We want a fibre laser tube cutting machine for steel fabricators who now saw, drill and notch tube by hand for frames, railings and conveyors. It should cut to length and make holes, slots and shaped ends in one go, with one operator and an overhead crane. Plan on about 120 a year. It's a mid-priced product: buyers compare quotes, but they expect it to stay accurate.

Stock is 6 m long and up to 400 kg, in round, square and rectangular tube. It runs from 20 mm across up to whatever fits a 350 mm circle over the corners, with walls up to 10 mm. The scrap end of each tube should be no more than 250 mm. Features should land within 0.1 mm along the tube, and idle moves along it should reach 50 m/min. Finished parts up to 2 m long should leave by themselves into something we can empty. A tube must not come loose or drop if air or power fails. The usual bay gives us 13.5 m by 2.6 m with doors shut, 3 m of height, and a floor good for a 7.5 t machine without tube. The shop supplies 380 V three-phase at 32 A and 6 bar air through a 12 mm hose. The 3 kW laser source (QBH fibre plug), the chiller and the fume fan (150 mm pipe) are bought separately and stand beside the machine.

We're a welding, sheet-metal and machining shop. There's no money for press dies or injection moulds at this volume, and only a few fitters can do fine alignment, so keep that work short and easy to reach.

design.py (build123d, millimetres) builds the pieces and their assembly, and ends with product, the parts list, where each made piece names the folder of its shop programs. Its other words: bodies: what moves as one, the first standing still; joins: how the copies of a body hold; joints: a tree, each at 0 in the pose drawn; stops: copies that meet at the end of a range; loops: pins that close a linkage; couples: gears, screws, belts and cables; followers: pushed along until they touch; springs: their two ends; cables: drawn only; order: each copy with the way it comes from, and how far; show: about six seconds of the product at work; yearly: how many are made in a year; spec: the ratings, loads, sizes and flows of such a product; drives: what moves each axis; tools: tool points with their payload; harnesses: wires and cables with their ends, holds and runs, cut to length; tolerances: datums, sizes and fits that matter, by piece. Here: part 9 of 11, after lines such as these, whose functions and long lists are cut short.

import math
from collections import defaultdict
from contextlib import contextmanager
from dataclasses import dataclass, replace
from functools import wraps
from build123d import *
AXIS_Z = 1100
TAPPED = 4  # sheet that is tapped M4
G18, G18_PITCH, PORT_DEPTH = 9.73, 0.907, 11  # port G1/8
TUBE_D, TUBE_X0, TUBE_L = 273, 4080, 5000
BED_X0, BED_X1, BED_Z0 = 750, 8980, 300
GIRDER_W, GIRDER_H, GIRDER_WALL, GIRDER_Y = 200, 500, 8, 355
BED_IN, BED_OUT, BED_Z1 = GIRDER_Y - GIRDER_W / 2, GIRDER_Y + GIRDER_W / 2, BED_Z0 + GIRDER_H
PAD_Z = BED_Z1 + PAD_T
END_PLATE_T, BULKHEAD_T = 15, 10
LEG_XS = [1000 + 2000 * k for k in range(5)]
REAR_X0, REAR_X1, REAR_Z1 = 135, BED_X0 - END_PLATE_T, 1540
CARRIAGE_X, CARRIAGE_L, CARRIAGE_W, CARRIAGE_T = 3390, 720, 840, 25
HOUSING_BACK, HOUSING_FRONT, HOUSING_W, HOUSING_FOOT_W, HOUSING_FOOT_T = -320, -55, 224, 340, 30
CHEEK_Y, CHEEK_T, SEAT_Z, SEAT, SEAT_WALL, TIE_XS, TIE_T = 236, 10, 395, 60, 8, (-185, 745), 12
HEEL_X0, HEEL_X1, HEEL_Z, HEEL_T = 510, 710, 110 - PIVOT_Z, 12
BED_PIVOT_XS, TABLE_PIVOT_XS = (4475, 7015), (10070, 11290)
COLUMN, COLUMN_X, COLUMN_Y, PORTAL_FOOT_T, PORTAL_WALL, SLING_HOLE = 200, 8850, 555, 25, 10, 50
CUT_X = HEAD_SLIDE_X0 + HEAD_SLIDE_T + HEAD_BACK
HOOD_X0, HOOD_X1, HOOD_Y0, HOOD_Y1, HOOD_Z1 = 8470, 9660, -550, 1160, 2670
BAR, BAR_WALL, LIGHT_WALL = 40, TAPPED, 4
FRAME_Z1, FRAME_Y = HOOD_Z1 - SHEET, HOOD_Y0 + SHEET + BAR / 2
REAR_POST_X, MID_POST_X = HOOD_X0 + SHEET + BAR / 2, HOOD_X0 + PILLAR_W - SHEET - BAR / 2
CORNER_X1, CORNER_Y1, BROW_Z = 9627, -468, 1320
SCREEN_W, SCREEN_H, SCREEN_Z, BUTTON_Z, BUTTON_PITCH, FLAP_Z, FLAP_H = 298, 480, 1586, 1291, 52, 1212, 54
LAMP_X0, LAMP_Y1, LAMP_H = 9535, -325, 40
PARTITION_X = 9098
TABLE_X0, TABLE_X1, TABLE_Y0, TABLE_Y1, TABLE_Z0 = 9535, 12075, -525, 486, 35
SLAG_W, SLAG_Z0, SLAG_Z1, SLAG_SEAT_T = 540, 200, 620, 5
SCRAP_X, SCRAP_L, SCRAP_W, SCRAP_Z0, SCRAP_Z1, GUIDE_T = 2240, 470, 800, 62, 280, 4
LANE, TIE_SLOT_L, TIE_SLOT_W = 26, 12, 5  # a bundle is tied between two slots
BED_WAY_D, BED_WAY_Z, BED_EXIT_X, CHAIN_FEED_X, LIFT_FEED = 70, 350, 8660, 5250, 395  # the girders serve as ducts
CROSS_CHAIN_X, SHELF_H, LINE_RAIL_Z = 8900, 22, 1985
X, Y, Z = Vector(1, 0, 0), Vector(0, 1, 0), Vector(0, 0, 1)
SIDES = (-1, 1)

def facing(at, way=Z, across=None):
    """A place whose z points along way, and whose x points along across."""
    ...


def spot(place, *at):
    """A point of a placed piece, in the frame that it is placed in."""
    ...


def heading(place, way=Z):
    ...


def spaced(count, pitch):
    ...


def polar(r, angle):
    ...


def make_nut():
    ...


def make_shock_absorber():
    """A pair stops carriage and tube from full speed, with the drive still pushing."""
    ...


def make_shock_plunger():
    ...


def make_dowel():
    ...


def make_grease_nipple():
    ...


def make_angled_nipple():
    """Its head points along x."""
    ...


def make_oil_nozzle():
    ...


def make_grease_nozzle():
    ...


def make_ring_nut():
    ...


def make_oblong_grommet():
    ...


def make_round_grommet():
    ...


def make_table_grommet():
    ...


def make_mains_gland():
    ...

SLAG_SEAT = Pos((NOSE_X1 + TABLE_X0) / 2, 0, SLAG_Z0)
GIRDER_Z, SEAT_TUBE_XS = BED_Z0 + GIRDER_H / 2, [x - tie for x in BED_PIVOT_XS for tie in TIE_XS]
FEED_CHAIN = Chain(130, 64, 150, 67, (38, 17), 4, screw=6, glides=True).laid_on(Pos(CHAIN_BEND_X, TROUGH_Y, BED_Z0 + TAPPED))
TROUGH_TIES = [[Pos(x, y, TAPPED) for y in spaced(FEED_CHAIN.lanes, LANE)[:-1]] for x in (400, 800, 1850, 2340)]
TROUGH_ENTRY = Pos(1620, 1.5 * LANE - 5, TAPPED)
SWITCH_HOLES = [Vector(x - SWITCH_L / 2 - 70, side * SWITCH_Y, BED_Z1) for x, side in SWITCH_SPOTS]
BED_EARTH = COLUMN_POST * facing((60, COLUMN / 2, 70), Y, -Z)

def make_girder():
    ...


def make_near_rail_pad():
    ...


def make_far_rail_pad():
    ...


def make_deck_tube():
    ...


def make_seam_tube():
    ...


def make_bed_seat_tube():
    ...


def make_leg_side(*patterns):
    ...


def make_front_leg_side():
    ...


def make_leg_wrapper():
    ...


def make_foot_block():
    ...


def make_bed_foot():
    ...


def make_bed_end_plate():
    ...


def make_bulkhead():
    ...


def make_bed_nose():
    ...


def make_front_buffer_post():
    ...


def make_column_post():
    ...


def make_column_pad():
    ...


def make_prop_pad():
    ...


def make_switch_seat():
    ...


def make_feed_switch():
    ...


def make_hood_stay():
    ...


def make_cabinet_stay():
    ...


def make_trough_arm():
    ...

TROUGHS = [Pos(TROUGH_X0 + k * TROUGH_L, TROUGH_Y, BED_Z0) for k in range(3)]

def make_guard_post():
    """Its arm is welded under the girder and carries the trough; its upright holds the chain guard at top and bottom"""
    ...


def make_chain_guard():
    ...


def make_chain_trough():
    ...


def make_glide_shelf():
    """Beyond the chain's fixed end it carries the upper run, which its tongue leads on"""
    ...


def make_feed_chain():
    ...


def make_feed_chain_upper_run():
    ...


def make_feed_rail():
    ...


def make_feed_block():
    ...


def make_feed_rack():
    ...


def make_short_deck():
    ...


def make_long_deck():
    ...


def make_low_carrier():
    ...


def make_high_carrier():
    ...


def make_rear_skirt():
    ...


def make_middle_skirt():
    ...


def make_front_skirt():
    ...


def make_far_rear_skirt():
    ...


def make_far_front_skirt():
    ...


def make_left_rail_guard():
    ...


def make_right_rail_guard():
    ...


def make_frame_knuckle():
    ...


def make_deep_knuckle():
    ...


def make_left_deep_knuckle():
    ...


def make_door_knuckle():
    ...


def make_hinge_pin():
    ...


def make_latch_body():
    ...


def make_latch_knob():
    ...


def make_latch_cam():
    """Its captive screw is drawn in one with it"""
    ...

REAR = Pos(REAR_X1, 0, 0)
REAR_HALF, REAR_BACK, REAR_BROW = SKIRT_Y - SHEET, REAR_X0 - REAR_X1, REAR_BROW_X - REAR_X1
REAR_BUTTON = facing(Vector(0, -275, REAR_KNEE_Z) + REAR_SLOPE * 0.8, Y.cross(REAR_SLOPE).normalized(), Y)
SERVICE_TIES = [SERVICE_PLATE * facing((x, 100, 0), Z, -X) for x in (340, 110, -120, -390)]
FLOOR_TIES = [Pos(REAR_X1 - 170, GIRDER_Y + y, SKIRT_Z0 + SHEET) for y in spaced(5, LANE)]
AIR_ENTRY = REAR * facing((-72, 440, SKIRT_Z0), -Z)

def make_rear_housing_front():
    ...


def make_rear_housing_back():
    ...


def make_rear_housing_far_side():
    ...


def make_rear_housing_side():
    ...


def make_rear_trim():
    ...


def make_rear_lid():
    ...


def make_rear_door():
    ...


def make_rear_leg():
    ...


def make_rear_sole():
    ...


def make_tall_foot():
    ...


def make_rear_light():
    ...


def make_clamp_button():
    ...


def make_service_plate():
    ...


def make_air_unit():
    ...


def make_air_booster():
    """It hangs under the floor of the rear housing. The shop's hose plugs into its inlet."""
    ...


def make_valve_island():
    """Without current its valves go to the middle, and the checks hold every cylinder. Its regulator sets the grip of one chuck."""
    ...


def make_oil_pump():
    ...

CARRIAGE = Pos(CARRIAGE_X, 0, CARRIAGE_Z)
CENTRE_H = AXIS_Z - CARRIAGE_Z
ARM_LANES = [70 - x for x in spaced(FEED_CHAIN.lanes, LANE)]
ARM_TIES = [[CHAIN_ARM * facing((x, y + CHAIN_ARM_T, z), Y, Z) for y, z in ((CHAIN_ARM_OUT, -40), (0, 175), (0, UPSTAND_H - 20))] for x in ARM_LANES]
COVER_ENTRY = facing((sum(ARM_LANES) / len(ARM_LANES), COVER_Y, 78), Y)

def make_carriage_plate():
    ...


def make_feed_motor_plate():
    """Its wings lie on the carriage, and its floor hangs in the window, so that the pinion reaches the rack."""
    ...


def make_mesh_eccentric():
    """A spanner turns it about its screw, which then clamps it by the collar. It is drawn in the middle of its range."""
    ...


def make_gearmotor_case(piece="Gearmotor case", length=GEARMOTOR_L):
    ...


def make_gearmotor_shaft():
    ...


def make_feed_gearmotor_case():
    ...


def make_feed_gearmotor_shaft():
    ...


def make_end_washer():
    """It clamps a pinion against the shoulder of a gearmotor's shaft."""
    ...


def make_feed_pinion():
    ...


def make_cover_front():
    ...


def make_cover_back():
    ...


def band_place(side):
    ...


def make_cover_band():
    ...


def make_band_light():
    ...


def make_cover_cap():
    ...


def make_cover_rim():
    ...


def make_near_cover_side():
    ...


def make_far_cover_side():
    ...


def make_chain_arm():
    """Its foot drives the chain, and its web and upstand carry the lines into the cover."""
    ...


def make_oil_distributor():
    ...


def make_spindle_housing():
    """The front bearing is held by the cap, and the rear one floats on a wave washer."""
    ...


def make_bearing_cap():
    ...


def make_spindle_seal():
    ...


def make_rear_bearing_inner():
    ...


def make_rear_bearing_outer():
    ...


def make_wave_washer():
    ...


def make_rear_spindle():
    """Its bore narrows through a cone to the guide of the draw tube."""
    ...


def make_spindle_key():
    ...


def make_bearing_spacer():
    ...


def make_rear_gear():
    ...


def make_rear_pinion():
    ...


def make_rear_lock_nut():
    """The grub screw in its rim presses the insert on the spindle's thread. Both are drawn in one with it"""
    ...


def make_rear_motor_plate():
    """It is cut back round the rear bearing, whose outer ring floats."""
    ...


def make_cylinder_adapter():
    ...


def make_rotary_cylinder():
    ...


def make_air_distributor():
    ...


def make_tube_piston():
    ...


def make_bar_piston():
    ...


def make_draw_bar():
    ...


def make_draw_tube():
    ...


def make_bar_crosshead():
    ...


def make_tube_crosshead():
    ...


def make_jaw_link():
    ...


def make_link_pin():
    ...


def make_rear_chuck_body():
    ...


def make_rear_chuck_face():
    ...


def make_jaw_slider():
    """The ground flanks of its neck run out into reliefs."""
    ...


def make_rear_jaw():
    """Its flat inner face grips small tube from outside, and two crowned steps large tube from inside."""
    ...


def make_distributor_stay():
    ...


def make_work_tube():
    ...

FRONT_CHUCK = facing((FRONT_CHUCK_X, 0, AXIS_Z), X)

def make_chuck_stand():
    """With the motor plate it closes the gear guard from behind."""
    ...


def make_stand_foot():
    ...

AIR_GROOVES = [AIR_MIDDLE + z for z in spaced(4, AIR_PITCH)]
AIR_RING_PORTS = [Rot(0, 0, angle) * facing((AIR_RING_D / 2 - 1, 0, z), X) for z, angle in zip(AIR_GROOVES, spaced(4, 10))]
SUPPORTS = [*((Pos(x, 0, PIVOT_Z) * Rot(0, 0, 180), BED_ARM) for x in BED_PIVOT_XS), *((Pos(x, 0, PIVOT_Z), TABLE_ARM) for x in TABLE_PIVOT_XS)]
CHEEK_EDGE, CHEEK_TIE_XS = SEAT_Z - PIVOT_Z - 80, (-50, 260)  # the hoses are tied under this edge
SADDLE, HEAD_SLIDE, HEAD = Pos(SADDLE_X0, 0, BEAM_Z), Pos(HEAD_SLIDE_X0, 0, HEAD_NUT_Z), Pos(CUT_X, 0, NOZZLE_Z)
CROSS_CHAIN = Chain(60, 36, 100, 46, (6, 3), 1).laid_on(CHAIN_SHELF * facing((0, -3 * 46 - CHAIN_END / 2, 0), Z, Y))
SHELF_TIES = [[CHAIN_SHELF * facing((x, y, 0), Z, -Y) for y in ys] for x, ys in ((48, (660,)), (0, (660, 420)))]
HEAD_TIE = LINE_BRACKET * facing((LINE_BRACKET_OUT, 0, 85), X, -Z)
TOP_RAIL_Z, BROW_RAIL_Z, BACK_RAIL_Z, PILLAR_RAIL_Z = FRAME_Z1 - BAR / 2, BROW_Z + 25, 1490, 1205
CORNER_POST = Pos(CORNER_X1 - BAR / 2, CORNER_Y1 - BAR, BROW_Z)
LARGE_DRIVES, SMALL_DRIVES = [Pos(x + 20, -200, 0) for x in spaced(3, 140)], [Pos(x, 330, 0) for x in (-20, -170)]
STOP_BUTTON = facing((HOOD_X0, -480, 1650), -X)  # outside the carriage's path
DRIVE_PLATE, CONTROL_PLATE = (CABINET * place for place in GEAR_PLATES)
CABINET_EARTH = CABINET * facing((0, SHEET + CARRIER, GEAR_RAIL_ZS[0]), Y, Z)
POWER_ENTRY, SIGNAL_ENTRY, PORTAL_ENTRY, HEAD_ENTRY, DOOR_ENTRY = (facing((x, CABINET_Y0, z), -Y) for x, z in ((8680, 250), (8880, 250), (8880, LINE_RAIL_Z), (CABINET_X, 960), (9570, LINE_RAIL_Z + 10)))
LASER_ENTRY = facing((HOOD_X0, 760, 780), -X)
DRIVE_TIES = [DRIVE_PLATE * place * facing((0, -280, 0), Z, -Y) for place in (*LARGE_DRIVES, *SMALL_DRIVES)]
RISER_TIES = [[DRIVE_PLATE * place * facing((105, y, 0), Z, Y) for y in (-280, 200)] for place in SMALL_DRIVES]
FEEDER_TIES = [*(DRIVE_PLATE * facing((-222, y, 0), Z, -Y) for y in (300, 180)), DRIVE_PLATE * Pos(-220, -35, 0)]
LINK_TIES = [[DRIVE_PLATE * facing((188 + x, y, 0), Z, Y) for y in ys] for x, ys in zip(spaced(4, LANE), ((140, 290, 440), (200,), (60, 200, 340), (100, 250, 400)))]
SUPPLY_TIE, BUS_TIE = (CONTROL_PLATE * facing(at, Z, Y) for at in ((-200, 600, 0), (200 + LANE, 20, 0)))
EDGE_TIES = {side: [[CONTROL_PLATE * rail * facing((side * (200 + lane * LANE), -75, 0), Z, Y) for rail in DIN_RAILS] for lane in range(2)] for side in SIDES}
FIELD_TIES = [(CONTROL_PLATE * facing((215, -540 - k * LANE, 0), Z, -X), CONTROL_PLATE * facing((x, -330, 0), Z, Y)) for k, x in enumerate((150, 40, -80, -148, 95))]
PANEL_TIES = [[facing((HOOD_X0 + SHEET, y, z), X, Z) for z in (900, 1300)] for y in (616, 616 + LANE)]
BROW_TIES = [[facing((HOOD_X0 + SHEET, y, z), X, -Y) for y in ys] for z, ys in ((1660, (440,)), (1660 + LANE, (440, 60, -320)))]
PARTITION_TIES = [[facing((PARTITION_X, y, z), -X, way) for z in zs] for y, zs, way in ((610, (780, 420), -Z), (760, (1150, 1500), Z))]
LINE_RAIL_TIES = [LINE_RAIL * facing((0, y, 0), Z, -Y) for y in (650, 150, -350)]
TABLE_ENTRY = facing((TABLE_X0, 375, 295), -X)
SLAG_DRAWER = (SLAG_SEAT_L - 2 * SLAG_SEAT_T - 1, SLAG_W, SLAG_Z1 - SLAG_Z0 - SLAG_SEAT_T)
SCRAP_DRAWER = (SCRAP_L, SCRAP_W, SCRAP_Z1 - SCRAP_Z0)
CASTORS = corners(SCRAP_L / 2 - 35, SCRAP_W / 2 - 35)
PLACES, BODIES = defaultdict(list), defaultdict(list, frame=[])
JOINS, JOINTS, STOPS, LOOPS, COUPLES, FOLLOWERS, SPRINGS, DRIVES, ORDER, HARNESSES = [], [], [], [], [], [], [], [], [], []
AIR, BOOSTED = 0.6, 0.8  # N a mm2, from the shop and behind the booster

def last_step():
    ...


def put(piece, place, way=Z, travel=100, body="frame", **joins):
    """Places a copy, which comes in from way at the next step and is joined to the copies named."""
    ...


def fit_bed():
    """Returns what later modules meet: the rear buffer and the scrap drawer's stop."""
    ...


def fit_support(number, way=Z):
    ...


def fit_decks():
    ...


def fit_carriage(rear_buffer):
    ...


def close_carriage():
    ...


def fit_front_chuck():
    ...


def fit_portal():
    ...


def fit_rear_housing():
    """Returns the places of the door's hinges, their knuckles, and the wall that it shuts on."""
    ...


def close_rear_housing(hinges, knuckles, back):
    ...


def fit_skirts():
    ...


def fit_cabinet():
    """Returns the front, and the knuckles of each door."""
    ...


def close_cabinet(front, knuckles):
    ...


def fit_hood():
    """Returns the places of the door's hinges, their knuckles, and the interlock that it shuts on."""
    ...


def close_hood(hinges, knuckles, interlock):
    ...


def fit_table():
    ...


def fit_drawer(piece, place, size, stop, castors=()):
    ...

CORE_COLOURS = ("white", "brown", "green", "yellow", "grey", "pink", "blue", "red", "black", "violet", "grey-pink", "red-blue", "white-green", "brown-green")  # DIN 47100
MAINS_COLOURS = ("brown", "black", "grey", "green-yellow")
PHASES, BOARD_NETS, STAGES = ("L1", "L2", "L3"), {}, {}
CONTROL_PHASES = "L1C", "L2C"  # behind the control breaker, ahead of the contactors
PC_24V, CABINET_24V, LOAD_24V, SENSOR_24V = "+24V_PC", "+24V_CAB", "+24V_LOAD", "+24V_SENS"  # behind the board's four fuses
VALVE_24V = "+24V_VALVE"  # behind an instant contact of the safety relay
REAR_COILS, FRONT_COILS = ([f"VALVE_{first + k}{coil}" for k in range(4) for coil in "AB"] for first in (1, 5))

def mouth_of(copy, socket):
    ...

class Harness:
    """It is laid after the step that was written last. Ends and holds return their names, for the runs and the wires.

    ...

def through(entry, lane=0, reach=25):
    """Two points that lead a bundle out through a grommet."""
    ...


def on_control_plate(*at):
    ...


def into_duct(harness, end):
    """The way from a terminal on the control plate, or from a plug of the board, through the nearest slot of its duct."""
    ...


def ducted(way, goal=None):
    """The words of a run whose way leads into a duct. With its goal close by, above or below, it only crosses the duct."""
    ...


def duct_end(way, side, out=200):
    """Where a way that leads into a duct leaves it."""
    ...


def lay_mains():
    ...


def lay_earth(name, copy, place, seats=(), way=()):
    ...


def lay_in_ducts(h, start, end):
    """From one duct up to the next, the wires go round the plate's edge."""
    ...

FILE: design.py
def lay_low_voltage():
    for plug, copy, socket, mm2, amps, plus in (("supply", "Power supply-1", "load", 2.5, 9, "+24V"), ("relay", "Safety relay-1", "supply", 0.75, 0.6, CABINET_24V), ("controller", "Motion controller-1", "supply", 0.75, 2.1, CABINET_24V)):
        h = Harness(f"24 V {plug}")
        lay_in_ducts(h, h.plug(plug), h.end(copy, socket))
        h.wires(mm2, "blue", amps, *h.ends, (plus, "GND"))

    h = Harness("24 V valves")
    lay_in_ducts(h, h.plug("valves"), h.end("Safety relay-1", "valves"))
    h.wires(0.75, "blue", 1.1, *h.ends, (LOAD_24V, VALVE_24V))

    h = Harness("24 V fan")
    ends = h.plug("fan"), h.end("Cabinet fan-1", "lead")
    way, pad = into_duct(h, ends[0]), h.pad("Control plate-1", on_control_plate(243, 15, 3), -Z)
    h.run(ends[0], *way, duct_end(way, 1, 243), pad, **ducted(way))
    pads = [*(h.pad("Control plate-1", on_control_plate(243, y, 3), -Z) for y in (-125, -265)), *(h.pad("Drive plate-1", spot(DRIVE_PLATE, x, -350, 3), -X) for x in spaced(4, 130))]
    h.run(pad, *pads, ends[1])
    h.cable("0.5 cable", 0.5, *ends, (PC_24V, "GND"))

    h = Harness("24 V brake")
    ends = h.plug("brake"), h.end("Small drive-1", "brake")
    way, under = into_duct(h, ends[0]), spot(mouth_of("Small drive-1", "brake"), 0, 0, 110)
    pad = h.pad("Control plate-1", on_control_plate(232, 95, 3.5), -X)
    h.run(ends[0], *way, duct_end(way, 1, 185), pad, **ducted(way))
    fork, feed = h.pad("Drive plate-1", spot(DRIVE_PLATE, -120, 95, 3.5), -X), h.end("Large drive-2", "brake")
    h.run(pad, fork, spot(DRIVE_PLATE, -90, 95, 3.5), under + X * 50, under, ends[1], dressed=True)
    pads, below = [h.pad("Drive plate-1", spot(DRIVE_PLATE, -50, y, 2.5), -Z) for y in (-20, -260)], spot(mouth_of("Large drive-2", "brake"), 0, 0, 60)
    h.run(fork, spot(DRIVE_PLATE, -50, 95, 3.5), *pads, spot(DRIVE_PLATE, -50, -300, 2.5), below + X * 70, below, feed, dressed=True)
    h.wires(0.75, "blue", 0.5, *ends, (CABINET_24V, "GND"))
    h.wires(0.75, "blue", 0.75, ends[0], feed, (CABINET_24V, "GND"))

    h = Harness("Board cable")
    ends = h.plug("signals"), h.end("Motion controller-1", "board")
    h.run(ends[0], on_control_plate(15, 70, 170), ends[1])
    h.line("D-sub cable, 37 ways", 9, *ends)


def lay_drive_links():
    """Mains, earth, control supply, safe torque off and the bus are looped from drive to drive. The small drives take their mains from a breaker of their own."""
    drives = [f"{size} drive-{k + 1}" for size, places in (("Large", LARGE_DRIVES), ("Small", SMALL_DRIVES)) for k in range(len(places))]

    def fill(h, socket, start, end):
        if socket == "bus":
            h.line("Cat6 cable", 6, start, end)
        elif socket == "control":
            h.wires(1.5, "black", 0.6, start, end, CONTROL_PHASES)
        elif socket == "mains" and h.holds:
            h.loose.append(["PE", f"{start}.4", f"{end}.4", "2.5 mm2 green-yellow", 0])
        elif socket == "mains" and start.startswith("Small"):
            h.wires(1.5, "black", 2, start, end, (*PHASES, "PE"))
        elif socket == "mains":
            h.wires(6, "black", 19, start, end, (*PHASES, "PE"))
        else:
            h.wires(0.75, "blue", 0.1, start, end, ("STO_1", "STO_2", "GND"))

    h = Harness("Drive mains 1")
    phases, earth, end, ties = h.end("Contactor-2", "bottom"), h.end("Terminal strip-1", "drives"), h.end(drives[0], "mains"), h.ties("Drive plate-1", FEEDER_TIES, 12)
    from_contactor, from_strip = into_duct(h, phases), into_duct(h, earth)
    h.run(phases, *from_contactor, duct_end(from_contactor, 1), spot(FEEDER_TIES[0], -60, 0, 6.5), ties[0], dressed=True)
    h.run(*ties[:2], spot(FEEDER_TIES[1], 40, 0, 6.5), on_control_plate(285, 70, 12), on_control_plate(285, -35, 12), ties[2], dressed=True)
    h.run(earth, *from_strip, duct_end(from_strip, 1, 260), on_control_plate(260, -35, 12), ties[2], dressed=True)
    h.run(ties[2], end)
    h.wires(6, "black", 19, phases, end, PHASES)
    h.wires(6, "", 0, earth, end, ["PE"])

    h = Harness("Small drive mains")
    ends = h.end("Drive breaker-1", "load"), h.end(drives[-1], "mains on")
    way = [on_control_plate(162, 615, 26), on_control_plate(250, 615, 26), on_control_plate(290, 600, 4), h.pad("Drive plate-1", spot(DRIVE_PLATE, -230, 600, 4), -X), spot(DRIVE_PLATE, -195, 600, 4)]
    h.run(ends[0], *way, spot(mouth_of(drives[-1], "mains on"), 0, 0, 100), ends[1], dressed=True)
    h.wires(1.5, "black", 4, *ends, PHASES)

    h = Harness("Drive control supply")
    ends = h.end("Control breaker-1", "branch"), h.end(drives[-1], "control on")
    way, pad = into_duct(h, ends[0]), h.pad("Control plate-1", on_control_plate(235, 695, 3.5), -X)
    h.run(ends[0], *way, duct_end(way, 1, 185), pad, **ducted(way))
    pads = h.pad("Drive plate-1", spot(DRIVE_PLATE, -200, 695, 3.5), -X), h.pad("Drive plate-1", spot(DRIVE_PLATE, -140, 580, 3.5), -Z)
    h.run(pad, pads[0], spot(DRIVE_PLATE, -140, 695, 20), spot(DRIVE_PLATE, -140, 640, 28), pads[1], spot(DRIVE_PLATE, -140, 545, 3.5), spot(mouth_of(drives[-1], "control on"), 0, 0, 80), ends[1], dressed=True)
    fill(h, "control", *ends)

    h = Harness("Drive torque off 1")
    ends = h.end("Safety relay-1", "drives"), h.end(drives[0], "torque off")
    way, pad = into_duct(h, ends[0]), h.pad("Control plate-1", on_control_plate(232, 77, 3), -X)
    h.run(ends[0], *way, duct_end(way, 1, 185), pad, **ducted(way))
    h.run(pad, on_control_plate(305, 77, 3), spot(mouth_of(drives[0], "torque off"), 0, 0, 70), ends[1], dressed=True)
    fill(h, "torque off", *ends)

    h = Harness("Drive bus 1")
    ends = h.end("Motion controller-1", "bus"), h.end(drives[0], "bus")
    seat, before = EDGE_TIES[1][1][2], spot(mouth_of(drives[0], "bus"), 0, 0, 58)
    way = [spot(mouth_of("Motion controller-1", "bus"), 0, 0, 90), spot(BUS_TIE, 60, 0, 3.5), *h.ties("Control plate-1", (BUS_TIE, seat), 6), spot(seat, -50, 0, 3.5), before + X * 85, before]
    h.run(ends[0], *way, ends[1], dressed=True)
    fill(h, "bus", *ends)

    for k, (before, after) in enumerate(zip(drives, drives[1:])):
        for socket, across, seats in zip(("torque off", "mains", "bus", "control"), (5, 4, 6, 6), LINK_TIES):
            h, sockets_ = Harness(f"Drive {socket} {k + 2}"), ((before, f"{socket} on"), (after, socket))
            ends, (first, second) = [h.end(*each) for each in sockets_], [spot(mouth_of(*each), 0, 0, 58) for each in sockets_]
            if not first.Z < seats[0].position.Z < second.Z:
                h.run(ends[0], first, second, ends[1], dressed=True)
            elif socket == "mains":
                h.run(ends[0], *h.ties("Drive plate-1", seats, across), second - X * 90 + Z * 50, ends[1])
            else:
                below, above = (spot(seat, along, 0, across / 2 + 0.5) for seat, along in ((seats[0], -50), (seats[-1], 55)))
                h.run(ends[0], first, first + Z * 80, below, *h.ties("Drive plate-1", seats, across), above, second - X * 85, second, ends[1], dressed=True)
            fill(h, socket, *ends)


def motor_harness(name, drive, motor, tie, mm2, amps, pins):
    """The power and the encoder cable of a motor. Returns the harness, the tie under the drive, and a function that leads the cables from the last hold to the motor."""
    h, plugs = Harness(name, prewired=True), ("power", "encoder")
    starts, ends, first = [h.end(drive, "motor"), h.end(drive, "encoder")], [h.end(motor, plug) for plug in plugs], h.tie("Drive plate-1", tie, 15)
    for start in starts:
        h.run(start, first)
    h.cable(f"{mm2} screened chain cable", amps, starts[0], ends[0], ("U", "V", "W", "PE", "BRAKE+", "BRAKE-")[: len(pins)], pins, (*MAINS_COLOURS, "red", "white"))
    h.line("encoder cable for chains", 7, starts[1], ends[1])

    def plug_in(hold):
        for plug, end in zip(plugs, ends):
            h.run(hold, spot(mouth_of(motor, plug), 0, 0, 110), end)

    return h, first, plug_in


def lay_to_carriage(h, start, entry, lane, across):
    """From the cabinet along the trough and through the chain. Returns the tie on the arm's web."""
    ties = [h.tie(f"Chain trough-{k + 1}", seat, across) for k, place in enumerate(TROUGHS) for row in TROUGH_TIES if (seat := place * row[lane]).position.X > FEED_CHAIN.end(0).position.X]
    fixed = h.tie("Feed chain-1", FEED_CHAIN.ties(0)[lane], across)
    h.run(start, *entry, *[(HOOD_X0 + x, FEED_CHAIN.ties(0)[lane].position.Y, BED_Z0 + z) for x, z in ((40, -20), (-55, 12))], *ties[::-1], fixed)
    return lay_in_feed_chain(h, fixed, lane, across)


def lay_in_feed_chain(h, fixed, lane, across, **more):
    seat = FEED_CHAIN.ties(1)[lane]
    moving, web = h.tie("Feed chain upper run-1", seat, across), h.tie("Chain arm-1", CARRIAGE * ARM_TIES[lane][0], across)
    h.in_chain(FEED_CHAIN, fixed, moving)
    h.run(moving, (CARRIAGE_X + ARM_LANES[lane], seat.position.Y - 10, seat.position.Z + 80), web, **more)
    return web


def into_cover(lane):
    return through(CARRIAGE * COVER_ENTRY, 1.5 - lane, 15)[::-1]


def lay_up_the_arm(h, web, lane, across, **more):
    ties = h.ties("Chain arm-1", [CARRIAGE * seat for seat in ARM_TIES[lane][1:]], across)
    h.run(web, *into_cover(lane), *ties, **more)
    return ties[-1]


def lay_motor_cables():
    for k, (name, motor, pins) in enumerate((("Rear chuck motor", "Gearmotor case-1", "1263"), ("Feed motor", "Feed gearmotor case-1", "126345"), ("Front chuck motor", "Gearmotor case-2", "1263"))):
        h, first, plug_in = motor_harness(name, f"Large drive-{k + 1}", motor, DRIVE_TIES[k], 2.5, 9, pins)
        entry = through(POWER_ENTRY, 1.5 * (1 - k))
        if name == "Front chuck motor":
            ties = h.ties("Hood back panel-1", PANEL_TIES[0] + BROW_TIES[0], 15)
            h.run(first, *entry, up_the_panel(0), *ties[:-1], over_back_rail(0), ties[-1])
            plug_in(ties[-1])
        else:
            plug_in(lay_up_the_arm(h, lay_to_carriage(h, first, entry, k + 1, 15), k + 1, 15))


def lay_servo_cables():
    for k, (name, pins) in enumerate((("Head servo", "123745"), ("Cross servo", "1237"))):
        h, first, plug_in = motor_harness(name, f"Small drive-{k + 1}", f"{name}-1", DRIVE_TIES[3 + k], 0.75, 2.5, pins)
        ties = h.ties("Chain shelf-1", SHELF_TIES[1 - k], 13)
        h.run(first, spot(DRIVE_TIES[3 + k], 60, 52, 9), *h.ties("Drive plate-1", RISER_TIES[k], 13), *through(PORTAL_ENTRY, 2 * k - 1), *ties)
        if name == "Head servo":
            ties += [h.tie(copy, CROSS_CHAIN.ties(half)[0], 13) for half, copy in enumerate(("Cross chain-1", "Cross chain upper run-1"))]
            h.run(*ties[-3:-1])
            h.in_chain(CROSS_CHAIN, *ties[-2:])
        plug_in(ties[-1])


def up_the_panel(lane):
    return HOOD_X0 + 30, PANEL_TIES[lane][0].position.Y, GIRDER_Z - 50


def over_back_rail(lane):
    return REAR_POST_X + BAR, PANEL_TIES[lane][0].position.Y, BACK_RAIL_Z


def lay_carriage_lights():
    h = Harness("Carriage lights", prewired=True)
    plug, ties = h.plug("lights"), h.ties("Control plate-1", FIELD_TIES[3][::-1], 8)
    near, far = (h.end(f"Band light-{k + 1}", "supply", CARRIAGE * band_place(side)) for k, side in enumerate(SIDES))
    h.run(plug, *ties)
    top = lay_up_the_arm(h, lay_to_carriage(h, ties[1], through(SIGNAL_ENTRY, 0.5), 0, 8), 0, 8)
    h.run(top, spot(CARRIAGE, 80, 310, 360), spot(CARRIAGE, -25, 290, 260), far)
    h.run(top, h.pad("Spindle housing-1", spot(CARRIAGE, 70, 0, CENTRE_H + HOUSING_W / 2 + 3), -Y), spot(CARRIAGE, 50, -270, 290), near)
    for light in (near, far):
        h.cable("0.34 chain cable", 0.2, plug, light, (LOAD_24V, "GND"), "13")


def in_girder(x, lane):
    return Vector(x, FLOOR_TIES[lane].position.Y, BED_Z0 + 20)


def into_girder(lane):
    """The lines share the opening in the bed's end plate."""
    y, z = polar(19, 234 - 72 * lane)
    return [Vector(BED_X0 - END_PLATE_T / 2, GIRDER_Y + y, BED_WAY_Z + z), in_girder(BED_X0 + 300, lane) + Z * 15]


def out_of_girder(x, lane):
    return [in_girder(x - 400, lane) + Z * 15, Vector(x - 90, GIRDER_Y, BED_WAY_Z + 5), Vector(x, GIRDER_Y, BED_Z0)]


def bed_exit(lane):
    return [Vector(BED_EXIT_X - 12 * lane, BED_OUT + y, BED_WAY_Z + 20) for y in (-20, 20)]


def lay_bed_harness():
    h = Harness("Bed harness", prewired=True)
    rear, switches, ties = h.plug("rear"), h.plug("switches"), h.ties("Control plate-1", FIELD_TIES[2][::-1], 19)
    forks = [h.fork(in_girder(min(at.X + 200, BED_EXIT_X - 130), 4 if k < 3 else 3), X) for k, at in enumerate(SWITCH_HOLES) if at.Y > 0]
    floor, plate = h.tie("Rear housing back-1", FLOOR_TIES[4], 16), h.ties("Service plate-1", SERVICE_TIES, 12)
    for plug in (rear, switches):
        h.run(plug, ties[0], cover="ties")
    valves, safety = h.plug("rear valves"), h.end("Safety relay-1", "rear")
    h.run(valves, on_control_plate(-70, -150, 110), ties[0])
    h.run(safety, on_control_plate(-92, 70, 85), on_control_plate(-92, -150, 120), ties[0])
    h.run(*ties, *through(SIGNAL_ENTRY, -0.5), *bed_exit(1)[::-1], forks[-1], cover="braid")
    h.run(*forks[::-1], cover="braid")
    h.run(forks[0], *into_girder(4)[::-1], floor, (REAR_X1 - 230, 430, 450), *plate[::-1], cover="braid")
    for k, (at, hold) in enumerate(zip(SWITCH_HOLES, (forks[0], forks[1], plate[0], forks[2]))):
        end = h.end(f"Feed switch-{k + 1}", "signal")
        way = [(at.X - 100, GIRDER_Y + 40, BED_WAY_Z + 40)] if at.Y > 0 else [(at.X - 150, -GIRDER_Y, BED_WAY_Z + 40), (BED_X0 + 200, -GIRDER_Y, BED_WAY_Z), (REAR_X1 - 30, -GIRDER_Y, BED_WAY_Z), (REAR_X1 - 70, -410, 550)]
        h.run(end, at + Z * 10, at - Z * 30, *way, hold)
        h.cable("0.34 cable", 0.02, switches, end, (SENSOR_24V, "GND", f"FEED_{k + 1}"), "134", ("brown", "blue", "black"))
    slope = h.pad("Rear housing front-1", spot(REAR * REAR_BUTTON, -120, -380, -5), heading(REAR_BUTTON, -Y))
    for copy, socket, way, amps, nets, pins in (
        ("Oil pump-1", "supply", [plate[1]], 0.8, (LOAD_24V, "PUMP"), "13"),
        ("Rear light-1", "supply", [plate[0]], 0.25, (LOAD_24V, "GND"), "13"),
        ("Clamp button-1", "contacts", [slope, plate[0]], 0.01, (SENSOR_24V, "CLAMP"), None),
        ("Air unit-1", "switch", [plate[3]], 0.13, (SENSOR_24V, "AIR", VALVE_24V, "GND"), "1423"),
    ):
        end = h.end(copy, socket)
        h.run(end, *way)
        h.cable("0.34 cable", amps, rear, end, nets, pins)
    island, stop = h.end("Valve island-2", "coils"), h.end("Stop button-1", "contacts")
    h.run(island, plate[2])
    h.run(stop, h.pad("Rear housing side-1", (REAR_X0 + 220, 3 - REAR_HALF, 1150), -Z), (REAR_X1 - 160, 30 - REAR_HALF, 800), plate[0])
    h.cable("0.25 cable", 0.2, valves, island, (*REAR_COILS, VALVE_24V, "GND", "REAR_GRIP", SENSOR_24V, "DOWN_1", "DOWN_2"))
    h.cable("0.34 cable", 0.02, safety, stop, ("S51", "S52", "S61", "S62"))


def lay_hood_harness():
    h = Harness("Hood harness", prewired=True)
    pillar, column, network, safety = h.plug("pillar"), h.plug("column"), h.end("Motion controller-1", "screen"), h.end("Safety relay-1", "stop")
    ties, panel, brow = h.ties("Control plate-1", FIELD_TIES[1][::-1], 21), h.ties("Hood back panel-1", PANEL_TIES[1], 17), h.ties("Hood back panel-1", BROW_TIES[1], 14)
    for plug in (pillar, column):
        h.run(plug, ties[0])
    valves = h.plug("front valves")
    h.run(valves, on_control_plate(10, -150, 110), ties[0])
    h.run(network, on_control_plate(72, 100, 120), on_control_plate(72, -150, 70), ties[0])
    h.run(safety, on_control_plate(-40, 70, 80), on_control_plate(70, -20, 75), on_control_plate(70, -150, 60), ties[0])
    trip, edge = h.end("Safety relay-1", "edge"), h.end("Safety edge-1", "contacts")
    h.run(trip, on_control_plate(-25, 95, 72), on_control_plate(82, 10, 70), on_control_plate(82, -150, 55), ties[0])
    h.run(panel[1], edge)
    h.run(*ties, spot(SIGNAL_ENTRY) + (0, 105, 170), *through(SIGNAL_ENTRY, -1.5), (HOOD_X0 + 130, 660, 320), up_the_panel(1), *panel, over_back_rail(1), *brow, cover="braid")
    ends = {socket: h.end(copy, socket) for copy, socket in (("Screen-1", "supply"), ("Screen-1", "network"), ("Stop button-2", "contacts"))}
    island, gas = h.end("Valve island-1", "coils", after=STAGES["hood open"]), h.end("Gas valves-1", "coils")
    for end in (island, gas):
        h.run(panel[0], end)
    for socket in ("supply", "network"):
        h.run(brow[-1], spot(mouth_of("Screen-1", socket), -20, 50, 60), ends[socket])
    h.run(brow[-1], spot(STOP_BUTTON, 0, -40, -90), ends["contacts"])
    *buttons, reset = [h.end(copy, "contacts", after=STAGES["pillar up"]) for copy in ("Pale button-1", "Dark button-1", "Dark button-2", "Pale button-2", "Pale button-3", "Pale button-4")]
    first = spot(mouth_of("Pale button-1", "contacts"))
    strip = h.add(h.ends, "jacket end", by="strip", at=first + (0, 45, 10), along=-Z)
    pads = [h.pad("Pillar rail-1", (first.X + (k + 0.5) * BUTTON_PITCH, first.Y, PILLAR_RAIL_Z + BAR / 2 + 3), X) for k in range(len(buttons))]
    h.run(brow[-1], (first.X, first.Y + 35, BACK_RAIL_Z), strip, *pads)
    for hold, button in zip((strip, *pads), (*buttons, reset)):
        h.run(hold, button)
    keys = [f"KEY_{k + 1}" for k in range(len(buttons))]
    h.cable("0.34 cable", 0.01, pillar, strip, (SENSOR_24V, *keys))
    for k, (before, button) in enumerate(zip((strip, *buttons), buttons)):
        h.loose += [[SENSOR_24V, f"{before}.1", f"{button}.1", "0.34 mm2 white", 0.01], [keys[k], f"{strip}.{k + 2}", f"{button}.2", f"0.34 mm2 {CORE_COLOURS[k + 1]}", 0.01]]
    h.cable("0.75 cable", 2.5, pillar, ends["supply"], (PC_24V, "GND"))
    h.line("Cat6 cable", 6, network, ends["network"])
    h.cable("0.34 cable", 0.02, safety, ends["contacts"], ("S11", "S12", "S21", "S22"))
    h.cable("0.34 cable", 0.02, safety, reset, ("S33", "S34"))
    h.cable("0.34 cable", 0.02, trip, edge, ("S91", "S92", "S101", "S102"))
    h.cable("0.25 cable", 0.2, valves, island, (*FRONT_COILS, VALVE_24V, "GND", "REAR_GRIP", "GRIP"), [str(pin) for pin in (*range(1, 11), 12, 13)])  # 12 feeds the island's sensor sockets, and 13 is the first one's signal
    h.cable("0.34 screened cable", 0.6, column, gas, (VALVE_24V, "OXYGEN", "GND", "NITROGEN"))

    h = Harness("Grip monitor lead")
    ends = h.end("Grip monitor-1", "signal", after=STAGES["hood open"]), h.end("Valve island-1", "input 1", after=STAGES["hood open"], keyed="label")
    h.run(ends[0], spot(mouth_of("Valve island-1", "input 1"), 0, 0, 70) + (-70, 0, 100), ends[1])
    h.cable("0.34 cable", 0.04, *ends, ("REAR_GRIP", "GND", "GRIP"), "134", ("brown", "blue", "black"))

    h = Harness("Door harness")
    plug, safety, lamp, interlock = h.plug("lamp"), h.end("Safety relay-1", "door"), h.end("Warning lamp-1", "lead"), h.end("Door interlock-1", "contacts")
    ties, rail, way = h.ties("Control plate-1", EDGE_TIES[-1][1][::-1], 9), h.ties("Line rail-1", LINE_RAIL_TIES, 9), into_duct(h, safety)
    h.run(plug, on_control_plate(-200, -150, 60), *ties, *through(DOOR_ENTRY), *rail)
    h.run(safety, *way, duct_end(way, -1, 200 + LANE), ties[-1], dressed=True)
    h.run(rail[-1], *[spot(CORNER_POST, 0, y, z - BROW_Z) for y, z in ((BAR + 10, LINE_RAIL_Z + 20), (0, LINE_RAIL_Z + 20), (0, FRAME_Z1 - LAMP_H / 2))], lamp, cover="sleeve")
    h.run(rail[-1], spot(mouth_of("Door interlock-1", "contacts")) + (0, 45, 140), interlock)
    h.cable("0.34 cable", 0.2, plug, lamp, (LOAD_24V, "LAMP"))
    h.cable("0.34 cable", 0.02, safety, interlock, ("S31", "S32", "S41", "S42"))


def cheek_tie(h, number, x, across):
    """The hoses run along the far cheek."""
    base = SUPPORTS[number - 1][0]
    far = round(heading(base, Y).Y)
    return h.tie(f"Support cheek-{2 * number - (far < 0)}", base * facing((x, far * (CHEEK_Y + CHEEK_T / 2), CHEEK_EDGE), -Z), across)


def leave_cheek(h, tie, end):
    h.run(tie, Vector(h.holds[tie]["at"]) + (60, -35, 0), Vector(h.ends[end]["at"]) + Y * 55, end)


def lay_to_cylinder(h, number, valves, tie):
    for valve, socket in zip(valves, ("down", "up")):
        end = h.end(f"Lift cylinder-{number}", socket)
        leave_cheek(h, tie, end)
        h.hose(8, valve, end)


def lay_from_rear(h, starts, lane, across):
    """Returns the way from the floor of the rear housing into the girder."""
    floor = h.tie("Rear housing back-1", FLOOR_TIES[lane], across)
    for start in starts:
        h.run(start, spot(FLOOR_TIES[lane], -70, -90, 45), floor)
    return [floor, *into_girder(lane)]


def valve_ports(h, island, first, count):
    """The first two valves of each island work supports, and the other two a chuck."""
    return [h.end(f"Valve island-{island}", f"port {first + k}") for k in range(count)]

def lay_air():
    h = Harness("Booster hose")
    ends = h.end("Air booster-1", "outlet"), h.end("Air unit-1", "inlet")
    h.run(ends[0], spot(AIR_ENTRY, 0, 0, -40), ends[1])
    h.hose(12, *ends)

    h = Harness("Rear island supply")
    ends = h.end("Air unit-1", "rear"), h.end("Valve island-2", "supply")
    h.run(*ends)
    h.hose(12, *ends)

    h = Harness("Front island supply")
    ends = h.end("Air unit-1", "front"), h.end("Valve island-1", "supply")
    h.run(*lay_from_rear(h, ends[:1], 3, 12), in_girder(BED_EXIT_X - 400, 1) + Z * 15, in_girder(BED_EXIT_X - 70, 1) + Z * 35, *bed_exit(-1), (BED_EXIT_X + 20, COLUMN_Y + 20, 550), (BED_EXIT_X + 30, COLUMN_Y + 20, PAD_Z), ends[1])
    h.hose(12, *ends)

    for k, pivot in enumerate(BED_PIVOT_XS):
        h, x = Harness(f"Support {k + 1} hoses"), pivot - LIFT_FEED
        valves, tie = valve_ports(h, 2, 2 * k + 1, 2), cheek_tie(h, k + 1, CHEEK_TIE_XS[1], 17)
        signal, switch = h.end("Valve island-2", f"input {k + 1}", keyed="label"), h.end(f"Cylinder switch-{k + 1}", "lead")
        h.run(*lay_from_rear(h, (*valves, signal), k, 17), *[in_girder(leg, k) for leg in LEG_XS[1:] if leg < x - 400], *out_of_girder(x, k), (x + 45, GIRDER_Y - 65, BED_Z0 - 40), tie, cover="spiral")
        lay_to_cylinder(h, k + 1, valves, tie)
        leave_cheek(h, tie, switch)
        h.cable("0.34 chain cable", 0.02, switch, signal, (SENSOR_24V, f"DOWN_{k + 1}"), "14")

    h = Harness("Carriage hoses")
    valves, oil = valve_ports(h, 2, 5, 4), h.end("Oil pump-1", "outlet")
    fixed, entry = h.tie("Feed chain-1", FEED_CHAIN.ties(0)[3], 20), spot(TROUGHS[1] * TROUGH_ENTRY)
    h.run(*lay_from_rear(h, (*valves, oil), 2, 21), *out_of_girder(CHAIN_FEED_X, 2), (CHAIN_FEED_X + 10, BED_OUT, BED_Z0 - 70), entry + (130, 0, -50), entry, fixed, cover="spiral")
    top, fork = lay_up_the_arm(h, lay_in_feed_chain(h, fixed, 3, 20, cover="ties"), 3, 20, cover="ties"), h.fork(spot(CARRIAGE, -240, 70, 380), Vector(-1, -1, 0).normalized())
    h.run(top, fork, cover="spiral")
    for k, valve in enumerate(valves):
        end = h.end("Air distributor-1", f"port {k + 1}")
        h.run(fork, end)
        h.hose(8, valve, end)
    end = h.end("Oil distributor-1", "inlet")
    pad = h.pad("Carriage plate-1", spot(CARRIAGE, -275, 110, 2.5), -Y, after="Oil distributor-1")
    h.run(top, *[spot(CARRIAGE, *at) for at in ((-10, 350, 350), (-120, 350, 250), (-265, 320, 70))], pad, spot(CARRIAGE, -260, -140, 90), end)
    h.hose(4, oil, end)

    for k, port in enumerate(AIR_RING_PORTS):
        h = Harness(f"Air ring hose {k + 1}")
        ends = h.end("Valve island-1", f"port {k + 5}"), h.port("Air ring-1", FRONT_CHUCK * port, PORT_DEPTH)
        h.run(ends[0], spot(mouth_of("Valve island-1", f"port {k + 5}"), 0, 0, 70), ends[1])
        h.hose(8, *ends)

    h = Harness("Table hoses")
    valves, below = valve_ports(h, 1, 1, 4), Vector(COLUMN_X - 140, COLUMN_Y - 110, 1020)
    fork, ties = h.fork(below, -Z), [cheek_tie(h, number, x, across) for number, across in ((3, 23), (4, 18)) for x in CHEEK_TIE_XS]
    for valve in valves:
        h.run(valve, fork)
    joined = h.fork(spot(TABLE_ENTRY, 0, 0, 130), X)
    way = [below + (-10, 90, -90), below + (20, 240, -90), below + (270, 250, -90), *h.ties("Partition-1", PARTITION_TIES[0], 21), (PARTITION_X + 30, 590, 250), joined, *through(TABLE_ENTRY)[::-1]]
    h.run(fork, *way, *ties[:2], spot(SUPPORTS[2][0], HEEL_X0 + 100, CHEEK_Y + 55, CHEEK_EDGE - 10), *ties[2:], cover="sleeve")
    lay_to_cylinder(h, 3, valves[:2], ties[1])
    lay_to_cylinder(h, 4, valves[2:], ties[3])
    safety, stop = h.end("Safety relay-1", "table"), h.end("Stop button-3", "contacts")
    way = [on_control_plate(-30, 70, 95), on_control_plate(95, -20, 90), on_control_plate(95, -150, 70), *h.ties("Control plate-1", FIELD_TIES[4][::-1], 6, after=STAGES["cabinet wired"]), *through(SIGNAL_ENTRY, 1)]
    h.run(safety, *way, (PARTITION_X + 30, 680, 230), joined)
    h.run(ties[3], (TABLE_X1 - 370, TABLE_Y1 - 45, 300), h.pad("Table back wall-1", (TABLE_X1 - 280, TABLE_Y1 - TAPPED - 3, 520), Z), stop)
    h.cable("0.34 cable", 0.02, safety, stop, ("S71", "S72", "S81", "S82"))


def lay_head_lines():
    """Fibre and water come from the laser source and the chiller. All lines reach the head in one free arch.

    The water cools the fibre's plug first, then the collimator and the focus lens.
    """
    h = Harness("Head lines")
    outside, ties, top = h.outside(spot(LASER_ENTRY, 0, 0, 45), X), h.ties("Partition-1", PARTITION_TIES[1], 25), h.tie("Line bracket-1", HEAD_TIE, 25)
    gas, fork = h.end("Gas valves-1", "outlet"), h.fork(on_control_plate(278, 0, 110), -Z)
    h.run(outside, ties[0])
    h.run(gas, (COLUMN_X, 790, 960), ties[0])
    h.run(fork, *through(HEAD_ENTRY), ties[0])
    h.run(*ties, (CUT_X - 70, 380, 2350), top, cover="spiral")
    head = {socket: h.end("Cutting head-1", socket, after=STAGES["hood open"]) for socket in ("fibre", "focus", "sensor", "gas", "water 1", "plug water 1")}
    ways = {"focus": [(70, -13, 400)], "sensor": [(70, 13, 400)], "gas": [(10, -100, 120), (10, -90, 420)], "water 1": [(-14, 105, 340)], "plug water 1": [(0, -58, 460)]}
    for socket, end in head.items():
        h.run(end, *[spot(HEAD, *at) for at in ways.get(socket, ())], top)
    for socket, end, kind, d in (("head", "focus", "flex cable of the cutting head", 7), ("sensor", "sensor", "coax", 5)):
        start = h.end("Motion controller-1", socket)
        h.run(start, fork)
        h.line(kind, d, start, head[end])
    h.line("armoured laser fibre", 11, outside, head["fibre"])
    h.line("steel-braided PTFE hose, bore 6, for oxygen, 175 bar", 10, gas, head["gas"])
    for socket in ("plug water 1", "water 1"):
        h.hose(6, outside, head[socket])

    for name, pair in (("Plug water link", ("plug water 2", "water 4")), ("Head water link", ("water 3", "water 2"))):
        h = Harness(name)
        ends = [h.end("Cutting head-1", socket, after=STAGES["hood open"]) for socket in pair]
        h.run(*ends)
        h.hose(6, *ends)

    h = Harness("Laser cable")
    ends = h.end("Motion controller-1", "laser", fitted_in_place=True), h.outside(spot(LASER_ENTRY, 1.5 * LANE, 0, 45), X)
    interlock, fork = h.end("Safety relay-1", "laser"), h.fork(on_control_plate(250, 40, 150), -Z)
    h.run(ends[0], on_control_plate(150, 210, 190), fork)
    h.run(interlock, on_control_plate(0, 320, 130), on_control_plate(200, 260, 170), fork)
    h.run(fork, on_control_plate(270, -80, 120), *through(Pos(0, 0, -8) * HEAD_ENTRY), (COLUMN_X, 790, 800), ends[1])
    h.line("laser control cable", 7, *ends)
    h.cable("0.34 cable", 0.02, interlock, ends[1], ("INTERLOCK_1A", "INTERLOCK_1B", "INTERLOCK_2A", "INTERLOCK_2B"))  # both interlock loops of the laser source


def lay_cabinet_wires():
    STAGES["cabinet wired"] = last_step()
    lay_mains()
    lay_earth("Cabinet", "Gear rail-1", CABINET_EARTH)
    lay_low_voltage()
    lay_drive_links()


def lay_lines():
    lay_earth("Bed", "Column post-1", BED_EARTH, FIELD_TIES[0][::-1], [spot(SIGNAL_ENTRY) + (110, 100, 170), *through(SIGNAL_ENTRY, 1.5)])
    lay_motor_cables()
    lay_carriage_lights()
    lay_bed_harness()
    lay_hood_harness()
    lay_air()
    lay_head_lines()


# ---------------------------------------------------------------- the whole machine

home_buffer, scrap_stop = fit_bed()
fit_support(1)
fit_support(2)
fit_decks()
fit_skirts()
fit_carriage(home_buffer)
fit_front_chuck()
fit_portal()
rear_housing = fit_rear_housing()
cabinet = fit_cabinet()
STAGES["hood open"] = last_step()
lay_servo_cables()
hood = fit_hood()
slag_stop = fit_table()
lay_lines()
close_carriage()
close_rear_housing(*rear_housing)
close_cabinet(*cabinet)
close_hood(*hood)
fit_drawer("Slag drawer", SLAG_SEAT * Pos(0, 0, SLAG_SEAT_T), SLAG_DRAWER, slag_stop)
fit_drawer("Scrap drawer", Pos(SCRAP_X, 0, SCRAP_Z0), SCRAP_DRAWER, scrap_stop, CASTORS)
put("Work tube", facing((TUBE_X0, 0, AXIS_Z), X), X, TUBE_L + 600, "rear chuck")


def mate(copy, name, place, way=Z):
    return [copy, name, list(spot(place)), list(heading(place, way))]


def work(name, by, out, travel, newtons):
    rated = next(entry["rated"] for entry in DRIVES if entry["joint"] == name)
    return {"drive": name, "by": by, "out": out, "travel": travel, "newtons": newtons, "rated": rated}


def jaw_air(way):
    """From the standing ring to a lock valve on the disc."""
    inlet, outlet = (list(spot(FRONT_CHUCK * port, 0, 0, -3)) for port in (AIR_RING_PORTS[AIR_GROOVES.index(way.groove)], way.valve_port))
    return {"of": "air", "bar": 10 * BOOSTED, "in": inlet, "out": outlet, "bore": 3}


def copies(piece, shape):
    return [place * shape for place in PLACES[piece]]


if __name__ == "__main__":
    assembly = Compound(children=[
        *copies("Nut M10", make_nut()),  # Nut M10
        *copies("Shock absorber", make_shock_absorber()),  # Shock absorber
        *copies("Shock plunger", make_shock_plunger()),  # Shock plunger
        *copies("Dowel", make_dowel()),  # Dowel
        *copies("Grease nipple", make_grease_nipple()),  # Grease nipple
        *copies("Angled nipple", make_angled_nipple()),  # Angled nipple
        *copies("Oil nozzle", make_oil_nozzle()),  # Oil nozzle
        *copies("Grease nozzle", make_grease_nozzle()),  # Grease nozzle
        *copies("Ring nut", make_ring_nut()),  # Ring nut
        *copies("Oblong grommet", make_oblong_grommet()),  # Oblong grommet
        *copies("Round grommet", make_round_grommet()),  # Round grommet
        *copies("Table grommet", make_table_grommet()),  # Table grommet
        *copies("Mains gland", make_mains_gland()),  # Mains gland
        *copies("Girder", make_girder()),  # Girder
        *copies("Near rail pad", make_near_rail_pad()),  # Near rail pad
        *copies("Far rail pad", make_far_rail_pad()),  # Far rail pad
        *copies("Deck tube", make_deck_tube()),  # Deck tube
        *copies("Seam tube", make_seam_tube()),  # Seam tube
        *copies("Bed seat tube", make_bed_seat_tube()),  # Bed seat tube
        *copies("Leg side", make_leg_side()),  # Leg side
        *copies("Front leg side", make_front_leg_side()),  # Front leg side
        *copies("Leg wrapper", make_leg_wrapper()),  # Leg wrapper
        *copies("Foot block", make_foot_block()),  # Foot block
        *copies("Bed foot", make_bed_foot()),  # Bed foot
        *copies("Bed end plate", make_bed_end_plate()),  # Bed end plate
        *copies("Bulkhead", make_bulkhead()),  # Bulkhead
        *copies("Bed nose", make_bed_nose()),  # Bed nose
        *copies("Front buffer post", make_front_buffer_post()),  # Front buffer post
        *copies("Column post", make_column_post()),  # Column post
        *copies("Column pad", make_column_pad()),  # Column pad
        *copies("Prop pad", make_prop_pad()),  # Prop pad
        *copies("Switch seat", make_switch_seat()),  # Switch seat
        *copies("Feed switch", make_feed_switch()),  # Feed switch
        *copies("Hood stay", make_hood_stay()),  # Hood stay
        *copies("Cabinet stay", make_cabinet_stay()),  # Cabinet stay
        *copies("Trough arm", make_trough_arm()),  # Trough arm
        *copies("Guard post", make_guard_post()),  # Guard post
        *copies("Chain guard", make_chain_guard()),  # Chain guard
        *copies("Chain trough", make_chain_trough()),  # Chain trough
        *copies("Glide shelf", make_glide_shelf()),  # Glide shelf
        *copies("Feed chain", make_feed_chain()),  # Feed chain
        *copies("Feed chain upper run", make_feed_chain_upper_run()),  # Feed chain upper run
        *copies("Feed rail", make_feed_rail()),  # Feed rail
        *copies("Feed block", make_feed_block()),  # Feed block
        *copies("Feed rack", make_feed_rack()),  # Feed rack
        *copies("Short deck", make_short_deck()),  # Short deck
        *copies("Long deck", make_long_deck()),  # Long deck
        *copies("Low carrier", make_low_carrier()),  # Low carrier
        *copies("High carrier", make_high_carrier()),  # High carrier
        *copies("Rear skirt", make_rear_skirt()),  # Rear skirt
        *copies("Middle skirt", make_middle_skirt()),  # Middle skirt
        *copies("Front skirt", make_front_skirt()),  # Front skirt
        *copies("Far rear skirt", make_far_rear_skirt()),  # Far rear skirt
        *copies("Far front skirt", make_far_front_skirt()),  # Far front skirt
        *copies("Left rail guard", make_left_rail_guard()),  # Left rail guard
        *copies("Right rail guard", make_right_rail_guard()),  # Right rail guard
        *copies("Frame knuckle", make_frame_knuckle()),  # Frame knuckle
        *copies("Deep knuckle", make_deep_knuckle()),  # Deep knuckle
        *copies("Left deep knuckle", make_left_deep_knuckle()),  # Left deep knuckle
        *copies("Door knuckle", make_door_knuckle()),  # Door knuckle
        *copies("Hinge pin", make_hinge_pin()),  # Hinge pin
        *copies("Latch body", make_latch_body()),  # Latch body
        *copies("Latch knob", make_latch_knob()),  # Latch knob
        *copies("Latch cam", make_latch_cam()),  # Latch cam
        *copies("Rear housing front", make_rear_housing_front()),  # Rear housing front
        *copies("Rear housing back", make_rear_housing_back()),  # Rear housing back
        *copies("Rear housing side", make_rear_housing_side()),  # Rear housing side
        *copies("Rear housing far side", make_rear_housing_far_side()),  # Rear housing far side
        *copies("Rear trim", make_rear_trim()),  # Rear trim
        *copies("Rear lid", make_rear_lid()),  # Rear lid
        *copies("Rear door", make_rear_door()),  # Rear door
        *copies("Rear leg", make_rear_leg()),  # Rear leg
        *copies("Rear sole", make_rear_sole()),  # Rear sole
        *copies("Tall foot", make_tall_foot()),  # Tall foot
        *copies("Rear light", make_rear_light()),  # Rear light
        *copies("Clamp button", make_clamp_button()),  # Clamp button
        *copies("Service plate", make_service_plate()),  # Service plate
        *copies("Air unit", make_air_unit()),  # Air unit
        *copies("Air booster", make_air_booster()),  # Air booster
        *copies("Valve island", make_valve_island()),  # Valve island
        *copies("Oil pump", make_oil_pump()),  # Oil pump
        *copies("Carriage plate", make_carriage_plate()),  # Carriage plate
        *copies("Feed motor plate", make_feed_motor_plate()),  # Feed motor plate
        *copies("Mesh eccentric", make_mesh_eccentric()),  # Mesh eccentric
        *copies("Gearmotor case", make_gearmotor_case()),  # Gearmotor case
        *copies("Gearmotor shaft", make_gearmotor_shaft()),  # Gearmotor shaft
        *copies("Feed gearmotor case", make_feed_gearmotor_case()),  # Feed gearmotor case
        *copies("Feed gearmotor shaft", make_feed_gearmotor_shaft()),  # Feed gearmotor shaft
        *copies("End washer", make_end_washer()),  # End washer
        *copies("Feed pinion", make_feed_pinion()),  # Feed pinion
        *copies("Cover front", make_cover_front()),  # Cover front
        *copies("Cover back", make_cover_back()),  # Cover back
        *copies("Cover band", make_cover_band()),  # Cover band
        *copies("Band light", make_band_light()),  # Band light
        *copies("Cover cap", make_cover_cap()),  # Cover cap
        *copies("Cover rim", make_cover_rim()),  # Cover rim
        *copies("Near cover side", make_near_cover_side()),  # Near cover side
        *copies("Far cover side", make_far_cover_side()),  # Far cover side
        *copies("Chain arm", make_chain_arm()),  # Chain arm
        *copies("Oil distributor", make_oil_distributor()),  # Oil distributor
        *copies("Spindle housing", make_spindle_housing()),  # Spindle housing
        *copies("Bearing cap", make_bearing_cap()),  # Bearing cap
        *copies("Spindle seal", make_spindle_seal()),  # Spindle seal
        *copies("Rear bearing inner", make_rear_bearing_inner()),  # Rear bearing inner
        *copies("Rear bearing outer", make_rear_bearing_outer()),  # Rear bearing outer
        *copies("Wave washer", make_wave_washer()),  # Wave washer
        *copies("Rear spindle", make_rear_spindle()),  # Rear spindle
        *copies("Spindle key", make_spindle_key()),  # Spindle key
        *copies("Bearing spacer", make_bearing_spacer()),  # Bearing spacer
        *copies("Rear gear", make_rear_gear()),  # Rear gear
        *copies("Rear pinion", make_rear_pinion()),  # Rear pinion
        *copies("Rear lock nut", make_rear_lock_nut()),  # Rear lock nut
        *copies("Rear motor plate", make_rear_motor_plate()),  # Rear motor plate
        *copies("Cylinder adapter", make_cylinder_adapter()),  # Cylinder adapter
        *copies("Rotary cylinder", make_rotary_cylinder()),  # Rotary cylinder
        *copies("Air distributor", make_air_distributor()),  # Air distributor
        *copies("Tube piston", make_tube_piston()),  # Tube piston
        *copies("Bar piston", make_bar_piston()),  # Bar piston
        *copies("Draw bar", make_draw_bar()),  # Draw bar
        *copies("Draw tube", make_draw_tube()),  # Draw tube
        *copies("Bar crosshead", make_bar_crosshead()),  # Bar crosshead
        *copies("Tube crosshead", make_tube_crosshead()),  # Tube crosshead
        *copies("Jaw link", make_jaw_link()),  # Jaw link
        *copies("Link pin", make_link_pin()),  # Link pin
        *copies("Rear chuck body", make_rear_chuck_body()),  # Rear chuck body
        *copies("Rear chuck face", make_rear_chuck_face()),  # Rear chuck face
        *copies("Jaw slider", make_jaw_slider()),  # Jaw slider
        *copies("Rear jaw", make_rear_jaw()),  # Rear jaw
        *copies("Distributor stay", make_distributor_stay()),  # Distributor stay
        *copies("Work tube", make_work_tube()),  # Work tube
        *copies("Chuck stand", make_chuck_stand()),  # Chuck stand
        *copies("Stand foot", make_stand_foot()),  # Stand foot
